We build microscopes and inspection heads that focus lenses, couple fibres and scan samples under cramped optics. We need a small piezo nanopositioning stage that lifts its load vertically and runs from our existing controller.

1. Volume is 500 a year. The works cost, with cable but without controller, should stay under 900 euros.
2. It must fit a space 36 x 36 mm and 17 mm high, open at one side for the cable, and weigh at most 40 g, cable not counted.
3. Lift at least 60 µm, with position readable in steps of 1 nm.
4. Carry 4 N pressing down, with the load's centre of gravity up to 5 mm off the middle. Vertical stiffness at least 0.2 N/µm.
5. Tilt must change by no more than 50 µrad over the stroke.
6. Full strokes at up to 10 Hz, 100 million of them without service. No lubricant near our optics.
7. Users push or pull on the platform with up to 50 N while fitting a load, sometimes with the power on. This must do no damage.
8. Works at 15 to 35 °C in room air and in vacuum to 1e-5 mbar, and survives a bake at 70 °C.
9. Our bench plates have M1.6 threads, 4 mm deep, on a 24 mm square. The screws must go in from above.
10. Loads bolt on with four M1.6 screws on a 12 x 16 mm pattern. Load plates may overhang the whole stage. The load face and the underside must be flat within 15 µm.
11. The controller supplies -30 to 150 V at up to 50 mA, and 5 V for a sensor. It reads differential sine and cosine signals. It stands up to 0.4 m away and takes one cable with a nine-pin Micro-D plug to MIL-DTL-83513.

**Design reasoning**

**What the 17 mm height rules out**

The controller fixes the drive as a 150 V piezo stack. A 3 x 3 x 20 mm stack grows 17.4 µm from 0 to 150 V. Standing upright and pushing directly, it would need 60 / 17.4 x 20 = 69 mm of length for the stroke. The negative voltage helps, but the stack would still be over 50 mm tall. So the stack lies down and a lever mechanism turns its growth upward.

**Which way the levers slope**

A single lever is simple, but it pushes from one side and swings the load through an arc. I choose a symmetrical bridge: two end blocks, a foot and a head, joined by four levers.

The levers can bulge away from the stack or dip towards it at the middle. If they bulge, a weight on the head spreads the ends and unloads the stack: 4 N at a ratio of 5.5 takes away 22 N. If they dip, the same weight adds 22 N of compression, and growth of the stack lifts the head. Ceramic must not be pulled, so they dip.

At a slope of 8.5° the ideal ratio is 1 / tan 8.5° = 6.7. Stretch in the hinges should leave about 5.5. The hinges also resist the stack, so I expect about 72 µm of lift from -30 to 150 V.

The stack's own stiffness is 300 N / 17.4 µm = 17.2 N/µm. Seen at the head this is 17.2 / 5.5² = 0.57 N/µm, and the hinges bring it down to an estimated 0.26 N/µm.

**Hinges that also hold the preload**

Each hinge is 3.8 mm long and tapers from 0.6 mm at its root to about 0.3 mm at the lever's rib, which spreads the bending. The amplifier is cut 0.16 mm lower than its fitted height of 8.6 mm. Two M3 x 0.35 screws spread it to that height, which presses the stack with an estimated 126 N, or 126 / 9 = 14 MPa.

The hinges stay bent for life, so the metal needs high strain and good fatigue strength. Titanium grade 5 offers both; aluminium 7075 bends nearly as far but has no fatigue limit. The estimated peak is 228 MPa, about a quarter of yield.

Hardened domes on the stack's ends sit in cups in the screws and keep the force on its axis.

**Guiding without rolling or sliding**

Crossed rollers need lubricant, and their friction spoils nanometre steps. Bending leaves avoid both. Wire-cutting leaves and amplifier out of one solid body would save joints, but it means hours of cutting per stage and one bad hinge scraps everything. The cost aim decides for two laser-cut sheets of 0.2 mm spring steel, clamped in the seams of a layered body. Only the small amplifier is wire-cut.

One sheet alone would let the platform tilt. Two sheets stand 8.3 mm apart, so 4 N at 5 mm off centre becomes 20 / 8.3 = 2.4 N along each sheet. The upper leaves run to the corners, clear of the load screws. The lower ones run to the side walls, clear of the amplifier.

**Five layers in 15 mm**

Base plate 3.3, sheet 0.2, frame 8.1, sheet 0.2 and top plate 2.8 mm add up to 14.6 mm. The platform stands 0.4 mm proud, so an overhanging load plate still clears the body by 0.28 mm at the lower stop.

Inside, a carriage straddles the amplifier. Its yoke rests on the head, and its two legs reach down to the lower sheet. Carriage and frame are both 8.1 mm high, lapped within 0.005 mm, so the leaves lie flat.

The customer's M1.6 x 16 screws pass through all layers from above and reach 3.3 mm into the bench plate. Two 2 mm dowels locate the layers.

**Stops for a careless hand**

The leaf clamp under the legs meets the base plate after 0.12 mm. Lugs on the platform meet the top plate after 0.11 mm. At 0 V the spring force there is 0.26 x 120 = 31 N down and 0.26 x 110 = 29 N up; beyond that, solid metal takes the load. At full voltage the platform starts 60 µm higher, so nearly the whole 50 N push goes through the amplifier. This adds about 50 x 5.5 = 275 N to the stack, in compression. With the preload that is about 400 N, and at full voltage the hinges' resistance to the stack's growth adds more. The stack's maker must approve the sum before release.

**Reading nanometres inside the body**

The controller wants sine and cosine, which an optical encoder chip gives directly. Capacitive plates would need their own electronics. The scale's 80 µm period is longer than the 72 µm stroke, so the phase, read together with the drive voltage, gives the height and no homing run is needed. Divided by 2^17, a period gives 0.6 nm.

The chip's 0.15 W has no air to carry it off in vacuum. Its board is therefore bonded to a 1 mm rib of the frame.

**Making 500 a year, fit for vacuum**

- Plates, frame, platform and carriage are milled from aluminium 7075, for low mass, and lapped. Pockets get round corners.
- Guide sheets are laser cut and electropolished. The leaf clamp is laser cut and lapped, the bronze cable clamp laser cut.
- The amplifier has one section right through, so a wire can cut it from a milled blank.
- End pieces and preload screws are turned.
- The FR4 sensor board is etched, fitted with its parts and routed in a panel.

The aluminium stays bare. Tapped holes run through or have vented screws, and grooves vent the base plate's recesses and the dowel holes. The platform's middle screw recess has no groove yet and must get one; until then a load plate that covers it needs a vent hole there in vacuum.

Stack, encoder chip, scale, all other screws, dowels, sleeves, plug and cable are bought. The cable is 0.5 m long. A full stroke at 10 Hz draws only π x 10 x 0.5 µF x 180 V = 2.8 mA, so cores 0.25 mm across are ample.

**Order of assembly**

1. Bond the domes to the stack and slide it into the amplifier. Lift the head in a fixture, run in the preload screws, release, correct the height and lock them.
2. Press the dowels into the frame. Add lower sheet, leaf clamp and base plate from below.
3. Lower the amplifier and screw its foot down. Thread the cable through the frame, solder it to the sensor board, bond the board in, clamp the cable and solder the stack's leads to the board.
4. Add the carriage with its scale, the upper sheet, the platform and the top plate.
5. Centre the platform with shims in its 0.2 mm slit, then tighten its screws and the leg screws.
6. Test insulation, cycle and calibrate.

**Check against the brief**

- Cost: not costed; quotes must be set against the 900 euros. Laser-cut guides, a small wire-cut part and a catalogue encoder chip serve it.
- Size: met, 32 x 32 x 15 mm, and 15.11 mm at the upper stop; the cable's sleeve stands out 4.5 mm through the open side. Mass: met, 30 to 33 g of 40 g.
- Lift: to be tested, 72 µm expected. Reading step: 0.6 nm if the controller can divide by 2^17, which the customer must confirm; sensor noise to be tested.
- Load: met, 4 N sinks the platform 4 / 0.26 = 15 µm, far from the lower stop. Stiffness: to be tested, 0.26 N/µm expected.
- Tilt over the stroke: to be tested, about 10 µrad expected.
- 10 Hz: met, 2.8 of 50 mA; with 4 N aboard, resonance is near √(260 000 / 0.42) / 2π = 125 Hz. Life: to be tested. No lubricant: met.
- 50 N push and pull: to be tested.
- Temperature, vacuum and bake: to be tested; outgassing is not measured.
- Bench pattern: met, 24 x 24 mm, screws 3.3 mm into 4 mm. Load pattern: met, 12 x 16 mm. Overhang: met, 0.28 mm clear. Flatness: to be tested after lapping.
- Plug and cable length: met, nine-pin Micro-D, 0.5 m for 0.4 m. Controller: voltages and signals fit; its pin order is still to be had from the customer.

Trade-offs, the first and third still open:

- The range drifts about 0.8 µm/K. The sensor loop corrects position, but the range itself moves. From 15 to 35 °C only 72 - 16 = 56 µm is common to all temperatures; if the customer needs a fixed 60 µm, the stroke must grow.
- A 4 N load 5 mm off centre tilts the platform by an estimated 0.05 mrad when it is set down.
- At the upper stop, when warm or at -30 V, a cup can lift a few µm off its dome. The stack is then loose but captive. A higher preload that keeps it seated must be worked out.
- With all heights at their limits the upper gap can shrink to 0.075 mm, so a 4 N load hung upside down could touch it.
- The slit is open to dust, and the FR4 board rules out ultra-high vacuum.

design.py (build123d, millimetres) builds the pieces and their assembly, and ends with product, the parts list, where each made piece names the folder of its shop programs.

FILE: design.py
"""Vertical piezo flexure stage: a lying stack spreads a lever bridge, which lifts a platform guided by eight leaves."""
from math import copysign, cos, radians, sin, tan

from build123d import *


# Body: base plate, lower guide, frame, upper guide, top plate
SIDE, HEIGHT, CORNER_R, EDGE = 32, 15, 0.6, 0.2
BASE_T, GUIDE_T, FRAME_H, TOP_T = 3.3, 0.2, 8.1, 2.8
FRAME_Z = BASE_T + GUIDE_T
TOP_Z = FRAME_Z + FRAME_H + GUIDE_T
BODY_SCREWS, MOUNT_HOLES = (16, 26.8), (24, 24)  # pitches; the outer four run through, for the user's M1.6 x 16 cap screws
NOTCH_PITCH, NOTCH_W, NOTCH_L, NOTCH_DEPTH = 27, 1.5, 2.5, 0.4  # for prying the base off
ROOM, ROOM_W, BAY_W, WING_X, WING_W, ROOM_R = 29.4, 21, 11, 10.5, 6.8, 1.6  # cross-shaped room inside
DOWELS, DOWEL_D, DOWEL_L, DOWEL_Z = [(13, -7), (-13, 7)], 2.01, 12, 1  # ISO 2338 2 m6 pins locate all five layers
DOWEL_TIGHT, DOWEL_SLIP, DOWEL_IN_GUIDE = 2, 2.03, 2.1  # their holes in frame, plates and guides
REAM_BASE, REAM_TOP, DOWEL_PILOT = 2.6, 1.5, (1.9, 2)  # depths, and the blind pilot above: both plates keep the pins in
VENT_W, VENT_DEPTH = 1.5, 0.3  # grooves that lead the air of covered recesses to the room

# Screws: ISO 4762 M1.6 and ISO 10642 M2, locked with vacuum-grade compound
THREAD, CLEAR, HEAD_D, HEAD_H, CBORE_D = 1.6, 1.8, 3, 1.6, 3.3
SEAT_T = 0.9  # metal under a sunk head
FOOT_THREAD, FOOT_CLEAR, FOOT_HEAD_D, FOOT_SINK_D = 2, 2.2, 4.5, 4.7

# Platform
TABLE, TABLE_R, TABLE_EDGE, SLIT = (15, 22), 0.6, 0.1, 0.2
LOAD_HOLES = (12, 16)  # pitches of four ISO M1.6 threads for the load; a long screw passes beside the leaves
PLATFORM_T = HEIGHT - TOP_Z
KEEL_W, KEEL_L, KEEL_PROUD, KEEL_R = 5, 25, 0.3, 0.8  # clamps the upper guide; its ends are the upper stop
LEG_PITCH = 19

# Travel: about 72 um for -30 to 150 V on the stack, at 0.26 N/um; the stack only rests in its cups, so no overload pulls on it
LOW, HIGH, STOP_DOWN, STOP_UP = -0.012, 0.06, 0.12, 0.11
TOP_RELIEF = SEAT_T + STOP_UP

# Stack, end pieces, preload screws and amplifier
STACK_W, STACK_L, TAB_X, TAB_H = 3, 20, -8, 0.3  # bought with a lead on each tab
END_D, END_T, END_PLAY, DOME_R = 4.4, 1.2, 0.2, 3
PRELOAD_D, PRELOAD_PITCH, PRELOAD_L, PRELOAD_KEY, CUP_D, CUP_ANGLE = 3, 0.35, 3, 1.3, 2.3, 140  # ISO M3 x 0.35
AMP_W, AMP_H, AMP_L, AMP_BEVEL, PAD_L, PAD_GAP = 6, 8.6, 28.4, 1, 3.6, 3.6
RISE = 0.16  # the free amplifier is so much lower; the preload screws raise it to AMP_H, which puts 126 N (14 MPa) on the stack
SLOPE, HINGE_T, HINGE_L, LEVER_RIB, ROOT_R = 8.5, 0.6, 3.8, 0.3, 1  # lever ratio 5.5, slope as fitted
HINGE_WAIST = 0.3  # each hinge tapers from its root to the rib, which spreads the bending; skim cut within 0.01
FOOT_Z, SEAT_W, FOOT_SEAT_L = 1.9, AMP_W + 0.05, 8
AXIS_Z = FOOT_Z + AMP_H / 2
SADDLE_H = FOOT_Z + AMP_H - FRAME_Z
WINDOW_X = STACK_L / 2 + END_T + END_PLAY  # the screws take up the error in the stack's length and its glue lines
CUP_DEPTH = CUP_D / 2 / tan(radians(CUP_ANGLE / 2))
CUP_X = STACK_L / 2 + END_T - DOME_R + DOME_R / sin(radians(CUP_ANGLE / 2)) - CUP_DEPTH

# Sensor: the board stands on the shelf of a rib in the frame, which takes its heat; the scale butts on a step in a leg
BOARD, ENCODER, SCALE, READ_GAP = (16, 4.8, 0.8), (3, 3, 1), (3, 2.8, 0.5), 0.7
RIB_T, RIB_CLEAR, SHELF_H, SCALE_STEP = 1, 0.2, 0.9, 0.4
RIB_Y = -WING_W / 2 - RIB_T
BOARD_FACE_Y = RIB_Y - BOARD[2]
SCALE_Y = BOARD_FACE_Y - ENCODER[2] - READ_GAP - SCALE[2]
SENSOR_Z = FRAME_Z + SHELF_H + BOARD[1] / 2
EAR, EAR_R = (4.2, 1.8), 0.6  # carries the drive's pads above the rib, apart from the signals and open to the iron
PAD_COLUMNS, SENSOR_ROWS, DRIVE_ROWS = (-3.4, -5, -6.6), (-1, 1), (3.35, 2.05)  # the return lies between 150 V and the signals
SENSOR_PADS = [(x, y) for x in PAD_COLUMNS for y in SENSOR_ROWS]
DRIVE_PADS, LEAD_PADS = ([(x, y) for y in DRIVE_ROWS] for x in PAD_COLUMNS[1:])

# Guides and carriage
SET_BACK, LEAF_W, LEAF_R = 0.2, 1.8, 0.5
UPPER_LEAF, LOWER_LEAF = ((KEEL_W / 2, 0), 50, 14), ((1.5, 11.2), -34, 12)  # start in the hub, angle, length into the rim
YOKE_T, YOKE_R, CLAMP_T, RAIL_W, RAIL_GAP, ACCESS_D = 2, 1, 1, 1.5, 0.6, 3.6
STEP_GAP, STEP_H = -2 * SCALE_Y, SENSOR_Z + SCALE[1] / 2 - FRAME_Z
LEG_GAP = STEP_GAP - 2 * SCALE_STEP
FLOOR_Z = BASE_T - CLAMP_T - STOP_DOWN

# Cable: four twisted pairs of cores 0.25 across in a braid, insulated and jacketed with FEP; a foil screens the drive's pair from the rest
CABLE_D, CABLE_HOLE, CABLE_Y, CABLE_Z = 1.5, 1.6, -6.9, 5.5  # place of entry
CABLE_BOW = [(-80, 9.1), (-68, 8.5), (-44, 5.8), (-34, CABLE_Z)]  # x and z on its way to the body
CABLE_L, COIL_X, COIL_R, COIL_TURNS, COIL_PITCH = 500, -101, 12.5, 5, 1.6  # reaches a controller or feedthrough; the rest lies coiled
LEDGE_H = 2.5  # the clamp flattens the jacket and the folded-back braid to 1.3, by an eighth of their section
BAR_X, BAR_W, BAR_PITCH, BAR_PLAY = -13, 3, 4, 0.2  # cable clamp
PASSAGE = (5.8, 7.9)  # leads the cores from the clamp to the board, and the stack's leads round the rib
SLEEVE_D, SLEEVE_L, SLEEVE_SEAT = 2.2, 6, 1.5  # against kinks at the body and at the plug
PLUG_X, PLUG_FLANGE, PLUG_HOOD_L = -120, (7.6, 19.7, 2.4), 12
JACK_PITCH, JACK_D, JACK_L, JACK_HEAD_D, JACK_HEAD_H = 14.35, 2.2, 5, 3, 2.5  # captive 2-56 jackscrews lock the plug
PLUG_Z, GRIP_Z = PLUG_FLANGE[0] / 2, (CABLE_Z - CABLE_HOLE / 2 + FRAME_Z + LEDGE_H) / 2
JACKET_X = CABLE_D - WING_X  # the jacket ends one diameter past the groove's edge
TACK_X, TACK_Z = -9.5, 8.3  # epoxy beds the stack's leads on the rib's end
FRONT_BOW, REAR_BOW = -8.5, 4  # y to which the slack is led, in the free corners of the room

UP = (Align.CENTER, Align.CENTER, Align.MIN)


def corners(pitch):
    return [(sx * pitch[0] / 2, sy * pitch[1] / 2) for sx, sy in ((-1, -1), (1, -1), (1, 1), (-1, 1))]


LEGS = [(0, -LEG_PITCH / 2), (0, LEG_PITCH / 2)]
BAR_SCREWS = [(BAR_X, CABLE_Y - BAR_PITCH / 2), (BAR_X, CABLE_Y + BAR_PITCH / 2)]
BASE_VENTS = [LEGS, *[((x, y), LEGS[y > 0]) for x, y in corners(BODY_SCREWS) + DOWELS]]
TOP_VENTS = [((x, y), (copysign(WING_X, x), y)) for x, y in DOWELS]


def body_outline():
    with BuildSketch() as outline:
        RectangleRounded(SIDE, SIDE, CORNER_R)
    return outline.sketch


def room_outline(front=-ROOM / 2, rear=ROOM / 2):
    """The room for the moving parts, with bays for the legs and wings for the amplifier; or its part on one side of the rib."""
    with BuildSketch() as room:
        for width, depth in ((2 * WING_X, ROOM_W), (BAY_W, ROOM), (ROOM, WING_W)):
            near, far = max(front, -depth / 2), min(rear, depth / 2)
            if near < far:
                with Locations((0, near)):
                    RectangleRounded(width, far - near, ROOM_R, align=UP[1:])
    return room.sketch


def vent_outline(runs):
    with BuildSketch() as vents:
        for start, end in runs:
            SlotCenterPoint((Vector(start) + Vector(end)) / 2, end, VENT_W)
    return vents.sketch


def make_base_plate():
    with BuildPart() as base:
        extrude(body_outline(), BASE_T)
        chamfer(base.edges().group_by(Axis.Z)[0], EDGE)
        with BuildSketch(Plane.XY.offset(FLOOR_Z)):
            add(room_outline())
        with BuildSketch(Plane.XY.offset(FOOT_Z)):
            RectangleRounded(FOOT_SEAT_L, SEAT_W, ROOM_R)
        with BuildSketch(Plane.XY.offset(BASE_T - NOTCH_DEPTH)):
            with Locations(*corners((NOTCH_PITCH, SIDE))[:2]):
                SlotOverall(2 * NOTCH_L, NOTCH_W, rotation=90)
        extrude(amount=BASE_T, mode=Mode.SUBTRACT)
        extrude(vent_outline(BASE_VENTS), VENT_DEPTH, mode=Mode.SUBTRACT)
        with Locations((0, 0, BASE_T)), Locations(*DOWELS):
            CounterBoreHole(CLEAR / 2, DOWEL_SLIP / 2, REAM_BASE)
        with Locations(-Plane.XY):
            CounterSinkHole(FOOT_CLEAR / 2, FOOT_SINK_D / 2, counter_sink_angle=90)
            with Locations(*corners(BODY_SCREWS)):
                CounterBoreHole(CLEAR / 2, CBORE_D / 2, BASE_T - SEAT_T)
            with Locations(*corners(MOUNT_HOLES)):
                Hole(CLEAR / 2)
            with Locations(*LEGS):
                Hole(ACCESS_D / 2)
    return base.part


def frame_pockets():
    """Outline and floor of the pockets above the rib, behind it, for the board, before its shelf, for the cable clamp, and its twin that saves mass."""
    width = BAR_W + 2 * BAR_PLAY
    with BuildSketch() as cable:
        with Locations((BAR_X, CABLE_Y)):
            RectangleRounded(width, BAR_PITCH + width, ROOM_R)
        with Locations((BAR_X - width / 2, 0)):
            RectangleRounded(*PASSAGE, ROOM_R, align=(Align.MIN, Align.MAX))
    return [(room_outline(), SHELF_H + BOARD[1]), (room_outline(front=-WING_W / 2), 0), (room_outline(rear=RIB_Y), SHELF_H),
            (room_outline(rear=BOARD_FACE_Y), 0), (cable.sketch, LEDGE_H), (Rot(Z=180) * cable.sketch, LEDGE_H)]


def make_frame():
    with BuildPart() as frame:
        extrude(body_outline(), FRAME_H)
        for outline, floor in frame_pockets():
            extrude(Pos(Z=floor) * outline, FRAME_H, mode=Mode.SUBTRACT)
        extrude(room_outline(), RIB_CLEAR, mode=Mode.SUBTRACT)
        with Locations(*DOWELS):
            Hole(DOWEL_TIGHT / 2)
        with Locations(*corners(BODY_SCREWS), *BAR_SCREWS):
            Hole(THREAD / 2)
        with Locations(*corners(MOUNT_HOLES)):
            Hole(CLEAR / 2)
        with Locations(Location((-SIDE / 2, CABLE_Y, CABLE_Z - FRAME_Z), (0, -90, 0))):
            CounterBoreHole(CABLE_HOLE / 2, SLEEVE_D / 2, SLEEVE_SEAT, SIDE / 2)
    return frame.part


def window_outline():
    with BuildSketch() as window:
        RectangleRounded(TABLE[0] + 2 * SLIT, TABLE[1] + 2 * SLIT, TABLE_R + SLIT)
    return window.sketch


def make_top_plate():
    with BuildPart() as plate:
        extrude(body_outline(), TOP_T)
        chamfer(plate.edges().group_by(Axis.Z)[-1], EDGE)
        extrude(room_outline(), TOP_RELIEF, mode=Mode.SUBTRACT)
        extrude(window_outline(), TOP_T, mode=Mode.SUBTRACT)
        extrude(vent_outline(TOP_VENTS), REAM_TOP, mode=Mode.SUBTRACT)
        with Locations(*DOWELS):
            for diameter, depth in (DOWEL_PILOT, (DOWEL_SLIP, REAM_TOP)):
                Cylinder(diameter / 2, depth, align=UP, mode=Mode.SUBTRACT)
        with Locations((0, 0, TOP_T)), Locations(*corners(BODY_SCREWS), *corners(MOUNT_HOLES)):
            CounterBoreHole(CLEAR / 2, CBORE_D / 2, TOP_T - SEAT_T)
    return plate.part


def platform_outline():
    with BuildSketch() as outline:
        RectangleRounded(*TABLE, TABLE_R)
        Rectangle(KEEL_W, KEEL_L)
        fillet(outline.vertices().sort_by_distance((0, 0, 0))[:4], KEEL_R)
    return outline.sketch


def make_platform():
    with BuildPart() as platform:
        with BuildSketch(Plane.XY.offset(KEEL_PROUD)):
            RectangleRounded(*TABLE, TABLE_R)
        extrude(amount=PLATFORM_T - KEEL_PROUD)
        chamfer(platform.edges().group_by(Axis.Z)[-1], TABLE_EDGE)
        with BuildSketch(Plane.XY.offset(KEEL_PROUD)):
            add(platform_outline())
        extrude(amount=SEAT_T - KEEL_PROUD)
        Box(KEEL_W, KEEL_L, KEEL_PROUD, align=UP)
        with BuildSketch(Plane.XY.offset(SEAT_T)):  # the outer two head recesses run out at the edge
            Circle(CBORE_D / 2)
            with GridLocations(0, KEEL_L, 1, 2):
                SlotCenterToCenter(KEEL_L - LEG_PITCH, CBORE_D, rotation=90)
        extrude(amount=PLATFORM_T, mode=Mode.SUBTRACT)
        with Locations((0, 0), *LEGS):
            Hole(CLEAR / 2)
        with Locations((0, 0, PLATFORM_T)), Locations(*corners(LOAD_HOLES)):
            CounterSinkHole(THREAD / 2, THREAD / 2 + TABLE_EDGE, counter_sink_angle=90)
    return platform.part


def guide_sheet(hub_gap, start, angle, length):
    """A rim that the seam clamps, and four straight leaves, which take a side push or a tilt along their length."""
    with BuildSketch() as leaves:
        with Locations((0, hub_gap / 2)):
            Rectangle(KEEL_W / 2, (KEEL_L - hub_gap) / 2, align=Align.MIN)
        with Locations(start):
            Rectangle(length, LEAF_W, rotation=angle, align=(Align.MIN, Align.CENTER))
        mirror(about=Plane.YZ)
        mirror(about=Plane.XZ)
    with BuildPart() as guide:
        with BuildSketch() as sheet:
            RectangleRounded(SIDE - 2 * SET_BACK, SIDE - 2 * SET_BACK, CORNER_R)
            add(room_outline(), mode=Mode.SUBTRACT)
            add(leaves.sketch)
            fillet([v for v in sheet.vertices() if leaves.sketch.distance_to(v) < 0.01], LEAF_R)
            with Locations(*corners(BODY_SCREWS), *corners(MOUNT_HOLES), *LEGS, (0, 0)):
                Circle(CLEAR / 2, mode=Mode.SUBTRACT)
            with Locations(*DOWELS):
                Circle(DOWEL_IN_GUIDE / 2, mode=Mode.SUBTRACT)
        extrude(amount=GUIDE_T)
    return guide.part


def make_upper_guide():
    """The leaves run from the keel's middle to the room's corners, clear of the load threads."""
    return guide_sheet(0, *UPPER_LEAF)


def make_lower_guide():
    """The leaves run from a hub under each leg to the side walls, clear of the amplifier."""
    return guide_sheet(STEP_GAP, *LOWER_LEAF)


def make_carriage():
    with BuildPart() as carriage:
        with BuildSketch(Plane.YZ) as yoke:
            Rectangle(KEEL_L, FRAME_H, align=UP[1:])
            Rectangle(LEG_GAP, FRAME_H - YOKE_T, align=UP[1:], mode=Mode.SUBTRACT)
            fillet(yoke.vertices().group_by(Axis.Y)[1], YOKE_R)
            Rectangle(SEAT_W, SADDLE_H, align=UP[1:], mode=Mode.SUBTRACT)  # saddle for the amplifier's head
            chamfer(yoke.vertices().sort_by_distance((0, FRAME_H - YOKE_T))[:2], EDGE)
            Rectangle(STEP_GAP, STEP_H, align=UP[1:], mode=Mode.SUBTRACT)  # step for the scale
        extrude(amount=KEEL_W / 2, both=True)
        Hole(CLEAR / 2)
        with Locations(*LEGS):
            Hole(THREAD / 2)
    return carriage.part


def make_leaf_clamp():
    """One bar under both legs, so that neither screw can turn it; two rails lead round the amplifier's foot."""
    eye = (PAD_L + 2 * RAIL_GAP, AMP_W + 2 * RAIL_GAP)
    with BuildPart() as clamp:
        with BuildSketch():
            RectangleRounded(KEEL_W, KEEL_L, EDGE)
            RectangleRounded(eye[0] + 2 * RAIL_W, eye[1] + 2 * RAIL_W, RAIL_GAP)
            RectangleRounded(*eye, RAIL_GAP, mode=Mode.SUBTRACT)
        extrude(amount=CLAMP_T)
        with Locations(*LEGS):
            Hole(CLEAR / 2)
    return clamp.part


def amplifier_outlines(lower_by=0):
    """Corners (x, z, radius) of the outside and of the window: four ribbed levers, each between two hinges."""
    root, tip = PAD_L / 2, WINDOW_X
    slope = tan(radians(SLOPE)) + lower_by / 2 / (tip - root)

    def flank(lift, rib, root_r, tip_r):
        taper = copysign((HINGE_T - HINGE_WAIST) / 2, -rib)
        stations = [(root, 0, root_r), (root + HINGE_L, taper, ROOT_R / 2), (root + HINGE_L + LEVER_RIB, rib, 0),
                    (tip - HINGE_L - LEVER_RIB, rib, 0), (tip - HINGE_L, taper, ROOT_R / 2), (tip, 0, tip_r)]
        return [(x, (PAD_GAP - lower_by) / 2 + (x - root) * slope + lift + dz, r) for x, dz, r in stations]

    def mirrored(quarter):
        half = quarter + [(x, -z, r) for x, z, r in reversed(quarter)]
        return half + [(-x, z, r) for x, z, r in reversed(half)]

    back = flank(HINGE_T, LEVER_RIB, ROOT_R, 0)
    outside = [(root, (AMP_H - lower_by) / 2, 0), *back, (AMP_L / 2, back[-1][1], 0)]
    return mirrored(outside), mirrored(flank(0, -LEVER_RIB, 0, ROOT_R))


def make_amplifier():
    """As fitted, under preload; it is cut lower by RISE."""
    with BuildPart() as amplifier:
        with BuildSketch(Plane.XZ):
            for outline, mode in zip(amplifier_outlines(), (Mode.ADD, Mode.SUBTRACT)):
                with BuildLine():
                    FilletPolyline([c[:2] for c in outline], radius=[c[2] for c in outline], close=True)
                make_face(mode=mode)
        extrude(amount=AMP_W / 2, both=True)
        uprights = amplifier.edges().filter_by(Axis.Z).group_by(Axis.X)
        chamfer(uprights[0] + uprights[-1], AMP_BEVEL)  # clears the frame's round corners
        with Locations((0, 0, AMP_H / 2)):
            Hole(THREAD / 2, AMP_H / 2)
        with Locations((0, 0, -AMP_H / 2)):
            Cylinder(FOOT_THREAD / 2, AMP_H / 2, align=UP, mode=Mode.SUBTRACT)
        Cylinder(PRELOAD_D / 2, AMP_L, rotation=(0, 90, 0), mode=Mode.SUBTRACT)
    return amplifier.part


def make_end_piece():
    with BuildPart() as end:
        Cylinder(END_D / 2, 2 * END_T, align=UP)
        with Locations((0, 0, END_T - DOME_R)):
            Sphere(DOME_R, mode=Mode.INTERSECT)
    return end.part


def make_preload_screw():
    """Its cup centres an end piece's dome and keeps it captive; the key's hexagon runs through as a vent."""
    with BuildPart() as screw:
        Cylinder(PRELOAD_D / 2, PRELOAD_L, rotation=(180, 0, 0), align=UP)
        chamfer(screw.edges().sort_by(Axis.Z)[-1], EDGE)
        with BuildSketch():
            RegularPolygon(PRELOAD_KEY / 2, 6, major_radius=False)
        extrude(amount=-PRELOAD_L, mode=Mode.SUBTRACT)
        Cone(CUP_D / 2, 0, CUP_DEPTH, rotation=(180, 0, 0), align=UP, mode=Mode.SUBTRACT)
    return screw.part


def make_cable_clamp():
    with BuildPart() as bar:
        with BuildSketch():
            SlotCenterToCenter(BAR_PITCH, BAR_W, rotation=90)
        extrude(amount=CLAMP_T)
        with GridLocations(0, BAR_PITCH, 1, 2):
            Hole(CLEAR / 2)
    return bar.part


def block(size):
    with BuildPart() as body:
        Box(*size, align=UP)
    return body.part


def make_sensor_board():
    with BuildPart() as board:
        with BuildSketch() as outline:
            Rectangle(*BOARD[:2])
            with Locations((-BOARD[0] / 2, BOARD[1] / 2)):
                Rectangle(*EAR, align=Align.MIN)
            fillet(outline.vertices().sort_by_distance((0, 0, 0))[0], EAR_R)
        extrude(amount=BOARD[2])
    return board.part


def make_encoder_head():
    return block(ENCODER)


def make_scale():
    return block(SCALE)


def make_piezo_stack():
    with BuildPart() as stack:
        Box(STACK_L, STACK_W, STACK_W)
        with Locations((TAB_X, 0)):  # a solder tab on each side electrode
            Box(1.5, STACK_W + 2 * TAB_H, 1)
    return stack.part


def make_cable_sleeve():
    with BuildPart() as sleeve:
        Cylinder(SLEEVE_D / 2, SLEEVE_L, align=UP)
        Hole(CABLE_D / 2)
    return sleeve.part


def make_plug():
    """Micro-D plug to MIL-DTL-83513, nine pins, with jackscrews; its metal hood takes the braid and is potted round the jacket."""
    with BuildPart() as plug:
        with BuildSketch(Plane.YZ):
            Trapezoid(11, PLUG_HOOD_L, 75, rotation=180, align=(Align.CENTER, Align.MAX))
        extrude(amount=PLUG_FLANGE[0] / 2, both=True)
        with Locations((0, 0, PLUG_HOOD_L)):
            Box(*PLUG_FLANGE, align=UP)
            with GridLocations(0, JACK_PITCH, 1, 2):
                Cylinder(JACK_D / 2, JACK_L, align=UP)
                Cylinder(JACK_HEAD_D / 2, JACK_HEAD_H, rotation=(180, 0, 0), align=UP)
        Cylinder(SLEEVE_D / 2, SLEEVE_SEAT, align=UP, mode=Mode.SUBTRACT)
        with BuildSketch(Plane.XY.offset(PLUG_HOOD_L + PLUG_FLANGE[2])) as nose:
            Trapezoid(8.5, 4.7, 80, rotation=90)
            fillet(nose.vertices(), 1.5)
            with Locations(*[(0.55 * (-1) ** i, 0.635 * (i - 4)) for i in range(9)]):
                Circle(0.4, mode=Mode.SUBTRACT)
        extrude(amount=4.6)
    return plug.part


def make_cap_screw(length, vented=False):
    with BuildPart() as screw:
        Cylinder(HEAD_D / 2, HEAD_H, align=UP)
        chamfer(screw.edges().sort_by(Axis.Z)[-1], 0.15)
        Cylinder(THREAD / 2, length, rotation=(180, 0, 0), align=UP)
        with BuildSketch(Plane.XY.offset(HEAD_H)):
            RegularPolygon(0.75, 6, major_radius=False)
        extrude(amount=-0.9, mode=Mode.SUBTRACT)
        if vented:
            Hole(0.2)
    return screw.part


def make_foot_screw():
    with BuildPart() as screw:
        Cone(FOOT_HEAD_D / 2, FOOT_THREAD / 2, (FOOT_HEAD_D - FOOT_THREAD) / 2, rotation=(180, 0, 0), align=UP)
        Cylinder(FOOT_THREAD / 2, 4, rotation=(180, 0, 0), align=UP)
        with BuildSketch():
            RegularPolygon(0.65, 6, major_radius=False)
        extrude(amount=-0.9, mode=Mode.SUBTRACT)
    return screw.part


def make_dowel():
    with BuildPart() as dowel:
        Cylinder(DOWEL_D / 2, DOWEL_L, align=UP)
        chamfer(dowel.edges().filter_by(GeomType.CIRCLE), EDGE)
    return dowel.part


def cable_coil():
    """Places round the coil, from the plug's side upward."""
    return [(COIL_X + COIL_R * sin(radians(a)), CABLE_Y - COIL_R * (1 - cos(radians(a))), CABLE_D / 2 + COIL_PITCH * a / 360)
            for a in range(0, 360 * COIL_TURNS + 1, 20)]


def leaf_ends(start, angle, z):
    """Where a leaf leaves the rim and the hub."""
    rim, hub = ([x, start[1] + (x - start[0]) * tan(radians(angle)), z] for x in (WING_X, KEEL_W / 2))
    return {"from": ["frame", rim], "to": ["platform", hub]}


if __name__ == "__main__":
    screw, vented_screw, short_screw = make_cap_screw(4), make_cap_screw(4, vented=True), make_cap_screw(3, vented=True)
    end_piece, preload_screw, dowel, sleeve = make_end_piece(), make_preload_screw(), make_dowel(), make_cable_sleeve()
    FLIP, TO_FRONT, TO_LEFT = (180, 0, 0), (90, 0, 0), (0, -90, 0)
    assembly = Compound(children=[
        Location((0, 0, 0)) * make_base_plate(),  # Base plate-1
        Location((0, 0, BASE_T)) * make_lower_guide(),  # Lower guide-1
        Location((0, 0, FRAME_Z)) * make_frame(),  # Frame-1
        Location((0, 0, FRAME_Z + FRAME_H)) * make_upper_guide(),  # Upper guide-1
        Location((0, 0, TOP_Z)) * make_top_plate(),  # Top plate-1
        Location((0, 0, TOP_Z)) * make_platform(),  # Platform-1
        Location((0, 0, FRAME_Z)) * make_carriage(),  # Carriage-1
        Location((0, 0, BASE_T - CLAMP_T)) * make_leaf_clamp(),  # Leaf clamp-1
        Location((0, 0, AXIS_Z)) * make_amplifier(),  # Amplifier-1
        Location((0, 0, AXIS_Z)) * make_piezo_stack(),  # Piezo stack-1
        *[Location((s * STACK_L / 2, 0, AXIS_Z), (0, s * 90, 0)) * end_piece for s in (-1, 1)],  # End piece
        *[Location((s * CUP_X, 0, AXIS_Z), (0, -s * 90, 0)) * preload_screw for s in (-1, 1)],  # Preload screw
        Location((0, RIB_Y, SENSOR_Z), TO_FRONT) * make_sensor_board(),  # Sensor board-1
        Location((0, BOARD_FACE_Y, SENSOR_Z), TO_FRONT) * make_encoder_head(),  # Encoder head-1
        Location((0, SCALE_Y + SCALE[2], SENSOR_Z), TO_FRONT) * make_scale(),  # Scale-1
        Location((BAR_X, CABLE_Y, FRAME_Z + LEDGE_H)) * make_cable_clamp(),  # Cable clamp-1
        Location((SLEEVE_SEAT - SIDE / 2, CABLE_Y, CABLE_Z), TO_LEFT) * sleeve,  # Cable sleeve-1
        Location((PLUG_X - SLEEVE_SEAT + SLEEVE_L, CABLE_Y, PLUG_Z), TO_LEFT) * sleeve,  # Cable sleeve-2
        Location((PLUG_X, CABLE_Y, PLUG_Z), TO_LEFT) * make_plug(),  # Plug-1
        *[Location((x, y, TOP_Z + SEAT_T)) * screw for x, y in corners(BODY_SCREWS)],  # Top screw
        *[Location((x, y, BASE_T - SEAT_T), FLIP) * vented_screw for x, y in corners(BODY_SCREWS)],  # Base screw
        *[Location((x, y, TOP_Z + SEAT_T)) * screw for x, y in (*LEGS, (0, 0))],  # Platform screw
        *[Location((x, y, BASE_T - CLAMP_T), FLIP) * vented_screw for x, y in LEGS],  # Leg screw
        *[Location((x, y, FRAME_Z + LEDGE_H + CLAMP_T)) * short_screw for x, y in BAR_SCREWS],  # Clamp screw
        Location((0, 0, (FOOT_SINK_D - FOOT_HEAD_D) / 2), FLIP) * make_foot_screw(),  # Foot screw-1
        *[Location((x, y, DOWEL_Z)) * dowel for x, y in DOWELS],  # Dowel
    ])

    def made(folder, material="aluminium 7075-T6", finish="matt aluminium", **more):
        return {"folder": folder, "material": material, "finish": finish, **more}

    def copies(name, count):
        return [f"{name}-{i + 1}" for i in range(count)]

    def put(names, way=(0, 0, 1), travel=15):
        return {"put": names, "from": way, "travel": travel}

    def fine_thread(male, start, end):
        return {"male": male, "d": PRELOAD_D, "pitch": PRELOAD_PITCH, "from": start, "to": end}

    def heights(datums, *faces):
        return {"datums": datums, "features": [{"at": at, "place": band} for *at, band in faces]}

    def dressed(*via):
        return {"via": via, "dressed": True}

    def lead(y, bend_y):
        return {"on": "Piezo stack-1", "by": "lead", "at": (TAB_X, y, AXIS_Z), "out": (TACK_X - TAB_X, bend_y - y, TACK_Z - AXIS_Z)}

    def seam(z):
        return [(x, y, z) for x, y in ((RIM_X, 0), *DOWELS)]

    LAPPED, MILLED, RIM_X, LUG_Y = 0.005, 0.015, (SIDE + ROOM) / 4, KEEL_L / 2 - 0.5
    BELOW, LEFT, RIGHT, FRONT, REAR = (0, 0, -1), (-1, 0, 0), (1, 0, 0), (0, -1, 0), (0, 1, 0)
    TAB_Y, EAR_Z, (DRIVE_X, LEAD_X) = STACK_W / 2 + TAB_H, SENSOR_Z + sum(DRIVE_ROWS) / 2, PAD_COLUMNS[1:]
    A2 = {"material": "stainless steel 304", "finish": "stainless steel"}
    pieces = {
        "Base plate": made("base_plate"),
        "Frame": made("frame"),
        "Top plate": made("top_plate"),
        "Platform": made("platform"),
        "Carriage": made("carriage"),
        "Lower guide": made("lower_guide", "stainless spring steel 301", "stainless steel", flexible=True),
        "Upper guide": made("upper_guide", "stainless spring steel 301", "stainless steel", flexible=True),
        "Leaf clamp": made("leaf_clamp"),
        "Cable clamp": made("cable_clamp", "phosphor bronze", "nickel"),
        "Amplifier": made("amplifier", "titanium grade 5", "titanium",
                          threads=[fine_thread(False, [s * AMP_L / 2, 0, 0], [s * WINDOW_X, 0, 0]) for s in (-1, 1)]),
        "End piece": made("end_piece", "stainless steel 440C", "stainless steel"),
        "Preload screw": made("preload_screw", "stainless steel 17-4PH", "stainless steel",
                              threads=[fine_thread(True, [0, 0, 0], [0, 0, -PRELOAD_L])]),
        "Sensor board": made("sensor_board", "FR4", "green plastic"),
        "Piezo stack": {"bought": "ceramic-insulated multilayer piezo actuator 3 x 3 x 20, -30 to 150 V, 17.4 um at 150 V, 300 N, 0.5 uF, 0.05 W",
                        "material": "ceramic PZT", "finish": "ceramic", "grams": 1.4},
        "Encoder head": {"bought": "reflective optical encoder chip 3 x 3 with LED, sine and cosine, 5 V 0.15 W",
                         "material": "epoxy", "finish": "black plastic", "grams": 0.02},
        # One period is longer than the stroke, so the phase gives the height at power-up; the controller divides it by 2 ** 17
        "Scale": {"bought": "reflective glass grating 3 x 2.8 x 0.5, pitch 80 um", "material": "glass", "finish": "chrome", "grams": 0.01},
        "Cable sleeve": {"bought": "FKM sleeving 1.5 x 2.2, 6 long", "material": "rubber FKM", "finish": "white rubber", "grams": 0.02},
        "Plug": {"bought": "shielded Micro-D cable plug, 9 pins, 600 V, with solder cups and jackscrews",
                 "material": "aluminium", "finish": "nickel", "grams": 3},
        **{name: {"bought": "ISO4762 M1.6x4", **A2} for name in ("Top screw", "Platform screw")},
        **{name: {"bought": "ISO4762 M1.6x4 vented", **A2} for name in ("Base screw", "Leg screw")},
        "Clamp screw": {"bought": "ISO4762 M1.6x3 vented", **A2},
        "Foot screw": {"bought": "ISO10642 M2x4", **A2},
        "Dowel": {"bought": "ISO2338 2x12", **A2},
    }
    # Net, plug pin, colour, amps and pad, one twisted pair a line. Pin 2 stays empty beside 150 V; the controller limits the currents
    cores = [("PIEZO_P", "1", "red", 0.05, "drive.1"), ("PIEZO_N", "6", "black", 0.05, "drive.2"),
             ("+5V", "3", "brown", 0.06, "sensor.5"), ("GND", "7", "white", 0.06, "sensor.6"),
             ("SIN_P", "4", "green", 0.001, "sensor.1"), ("SIN_N", "8", "yellow", 0.001, "sensor.3"),
             ("COS_P", "5", "blue", 0.001, "sensor.4"), ("COS_N", "9", "grey", 0.001, "sensor.2")]
    braid = ["SCREEN", "shell", "braid", "silver", 0]  # folded back over the jacket under the clamp: it takes the pull and earths the bare frame
    stage_cable = {
        "name": "Stage cable", "after": "@sensor",
        "ends": {"plug": {"on": "Plug-1", "drawn": "Plug-1", "by": "Micro-D 9", "at": (PLUG_X - SLEEVE_SEAT, CABLE_Y, PLUG_Z), "out": RIGHT},
                 "jacket": {"on": "Frame-1", "by": "strip", "at": (JACKET_X, CABLE_Y, GRIP_Z), "along": RIGHT},
                 "sensor": {"board": "Sensor board-1", "ref": "J1", "out": (-1, -1, 0), "fitted_in_place": True},
                 "drive": {"board": "Sensor board-1", "ref": "J2", "fitted_in_place": True}},
        "holds": {"clamp": {"by": "Cable clamp-1", "at": (BAR_X, CABLE_Y, GRIP_Z), "along": RIGHT, "after": "Clamp screw-2"}},
        "runs": [dressed("plug", CABLE_L, (PLUG_X + SLEEVE_L, CABLE_Y, PLUG_Z), *cable_coil(), *[(x, CABLE_Y, z) for x, z in CABLE_BOW],
                         "clamp", JACKET_X - BAR_X, "jacket"),
                 ["jacket", 4.2, "sensor"],
                 {"via": ["jacket", 9.5, (DRIVE_X, FRONT_BOW, SENSOR_Z), "drive"], "cover": "twisted"}],
        "cables": [{"kind": "4x2xAWG38 twisted pair screened FEP cable, 200 V, white", "d": CABLE_D, "from": "plug", "to": "jacket",
                    "cores": [*[[net, pin, pin, colour, amps] for net, pin, colour, amps, _ in cores], braid]}],
        "wires": [[net, f"jacket.{pin}", pad, f"AWG38 FEP {colour}", amps] for net, pin, colour, amps, pad in cores]}
    # The rear lead crosses between stack and lever; the bows before the tack take up the stack's rise of half the lift
    stack_leads = {
        "name": "Stack leads", "after": "@drive",
        "ends": {"plus": lead(-TAB_Y, -TAB_Y), "minus": lead(TAB_Y, REAR_BOW),
                 "board": {"board": "Sensor board-1", "ref": "J3", "after": "Clamp screw-2"}},
        "holds": {"tack": {"by": "glue", "on": "Frame-1", "at": (TACK_X, RIB_Y, TACK_Z), "along": FRONT, "after": "Clamp screw-2"}},
        "runs": [dressed("plus", 4.4, (TACK_X, -TAB_Y, TACK_Z), "tack"),
                 dressed("minus", 10, (TACK_X, REAR_BOW, TACK_Z), "tack"),
                 dressed("tack", 8, (TACK_X, FRONT_BOW, TACK_Z), (LEAD_X, FRONT_BOW, EAR_Z), "board")],
        "wires": [["PIEZO_P", "plus.1", "board.1", "AWG36 PTFE red", 0.05], ["PIEZO_N", "minus.1", "board.2", "AWG36 PTFE black", 0.05]]}
    product = {
        "name": "Vertical piezo flexure stage",
        "yearly": 500,
        "pieces": pieces,
        "bodies": {"frame": ["Frame-1"],
                   "platform": ["Platform-1", "Carriage-1", "Scale-1", "Leaf clamp-1", *copies("Leg screw", 2), *copies("Platform screw", 3)]},
        # All glue is low-outgassing epoxy to ASTM E595
        "joins": [*[[end, "Piezo stack-1", "glue"] for end in copies("End piece", 2)], *[[pin, "Frame-1", "press"] for pin in copies("Dowel", 2)],
                  ["Scale-1", "Carriage-1", "glue"], ["Sensor board-1", "Frame-1", "glue"], ["Encoder head-1", "Sensor board-1", "solder"],
                  ["Cable sleeve-1", "Frame-1", "glue"], ["Cable sleeve-2", "Plug-1", "glue"]],
        # Nothing slides: the leaves bend. The range runs to the overload stops, the voltage gives LOW to HIGH
        "joints": [{"name": "lift", "type": "slide", "on": "frame", "moves": "platform", "at": [0, 0, TOP_Z], "axis": [0, 0, 1],
                    "range": [-STOP_DOWN, STOP_UP]}],
        "stops": [{"joint": "lift", "at": -STOP_DOWN, "between": ["Leaf clamp-1", "Base plate-1"]},
                  {"joint": "lift", "at": STOP_UP, "between": ["Platform-1", "Top plate-1"]}],
        # These heights set both stop gaps and the preload; each datum is lapped until they hold. The amplifier is gauged free, lower by RISE
        "tolerances": {
            "Base plate": heights(seam(BASE_T), (0, LUG_Y, FLOOR_Z, MILLED), (0, AMP_W / 3, FOOT_Z, MILLED)),
            "Frame": heights(seam(0), (RIM_X, 0, FRAME_H, LAPPED)),
            "Top plate": heights(seam(0), (0, LUG_Y, TOP_RELIEF, MILLED)),
            "Platform": heights([(0, LUG_Y, 0)], (0, LUG_Y, SEAT_T, MILLED)),
            "Carriage": heights([(0, LUG_Y, 0)], (0, LUG_Y, FRAME_H, LAPPED), (0, AMP_W / 3, SADDLE_H, MILLED)),
            "Leaf clamp": heights([(0, LUG_Y, 0)], (0, LUG_Y, CLAMP_T, LAPPED)),
            "Amplifier": heights([(0, AMP_W / 3, -AMP_H / 2)], (0, AMP_W / 3, AMP_H / 2, LAPPED))},
        "springs": [{"copy": "Amplifier-1", "from": ["frame", [0, 0, FOOT_Z]], "to": ["platform", [0, 0, FOOT_Z + AMP_H]]},
                    {"copy": "Lower guide-1", **leaf_ends(*LOWER_LEAF[:2], FRAME_Z)},
                    {"copy": "Upper guide-1", **leaf_ends(*UPPER_LEAF[:2], TOP_Z)}],
        "harnesses": [stage_cable, stack_leads],
        # The preload screws are turned unloaded, while a fixture lifts the amplifier's head, and are locked once the released
        # amplifier has the measured height from seat to saddle within 0.01. The cable, with its plug on, is threaded through the frame,
        # soldered to the board on the bench, drawn back as the board swings in, and clamped. The stack's leads come down the passage with
        # the drive and are soldered to the board's ear from above; epoxy covers all pads. The platform's screws are tightened with shims in the slit.
        "order": [
            {"group": "drive", "steps": [
                {"put": ["Amplifier-1"]},
                {"group": "stack", "steps": [{"put": ["Piezo stack-1"]}, put(["End piece-1"], LEFT), put(["End piece-2"], RIGHT)]},
                put(["@stack"], FRONT), put(["Preload screw-1"], LEFT), put(["Preload screw-2"], RIGHT)]},
            {"group": "sensor", "steps": [{"put": ["Sensor board-1"]}, put(["Encoder head-1"], FRONT)]},
            {"group": "carriage", "steps": [{"put": ["Carriage-1"]}, put(["Scale-1"], BELOW)]},
            {"group": "plug", "steps": [{"put": ["Plug-1"]}, put(["Cable sleeve-2"], RIGHT)]},
            {"put": ["Frame-1"]}, put(copies("Dowel", 2)), put(["Cable sleeve-1"], LEFT),
            put(["Lower guide-1"], BELOW), put(["Leaf clamp-1"], BELOW), put(["Base plate-1"], BELOW), put(copies("Base screw", 4), BELOW),
            put(["@drive"]), put(["Foot screw-1"], BELOW),
            put(["@plug"], LEFT), put(["@sensor"]), put(["Cable clamp-1"]), put(copies("Clamp screw", 2)),
            put(["@carriage"]), put(["Upper guide-1"]), put(["Platform-1"]), put(["Top plate-1"]), put(copies("Top screw", 4)),
            put(copies("Platform screw", 3)), put(copies("Leg screw", 2), BELOW),
        ],
        "show": [{"move": {"lift": to}, "seconds": 1} for to in (HIGH, LOW, HIGH / 2, HIGH, LOW, 0)],
        "carries": [{"on": ["Platform-1"], "newtons": 5}],
        "spec": {"size": [None, SIDE, HEIGHT], "grams": 30, "volts": 150, "watts": 0.2, "range_c": [10, 40], "mbar": 1e-6, "bake_c": 80,
                 "vacuum": [f"{name}-1" for name in pieces],
                 "mates": [["Platform-1", "M1.6"], ["Base plate-1", "holes 24"]],
                 "work": [{"drive": "lift", "by": "motor", "out": "lift", "travel": 0.06, "newtons": 5, "rated": 16}]},
    }
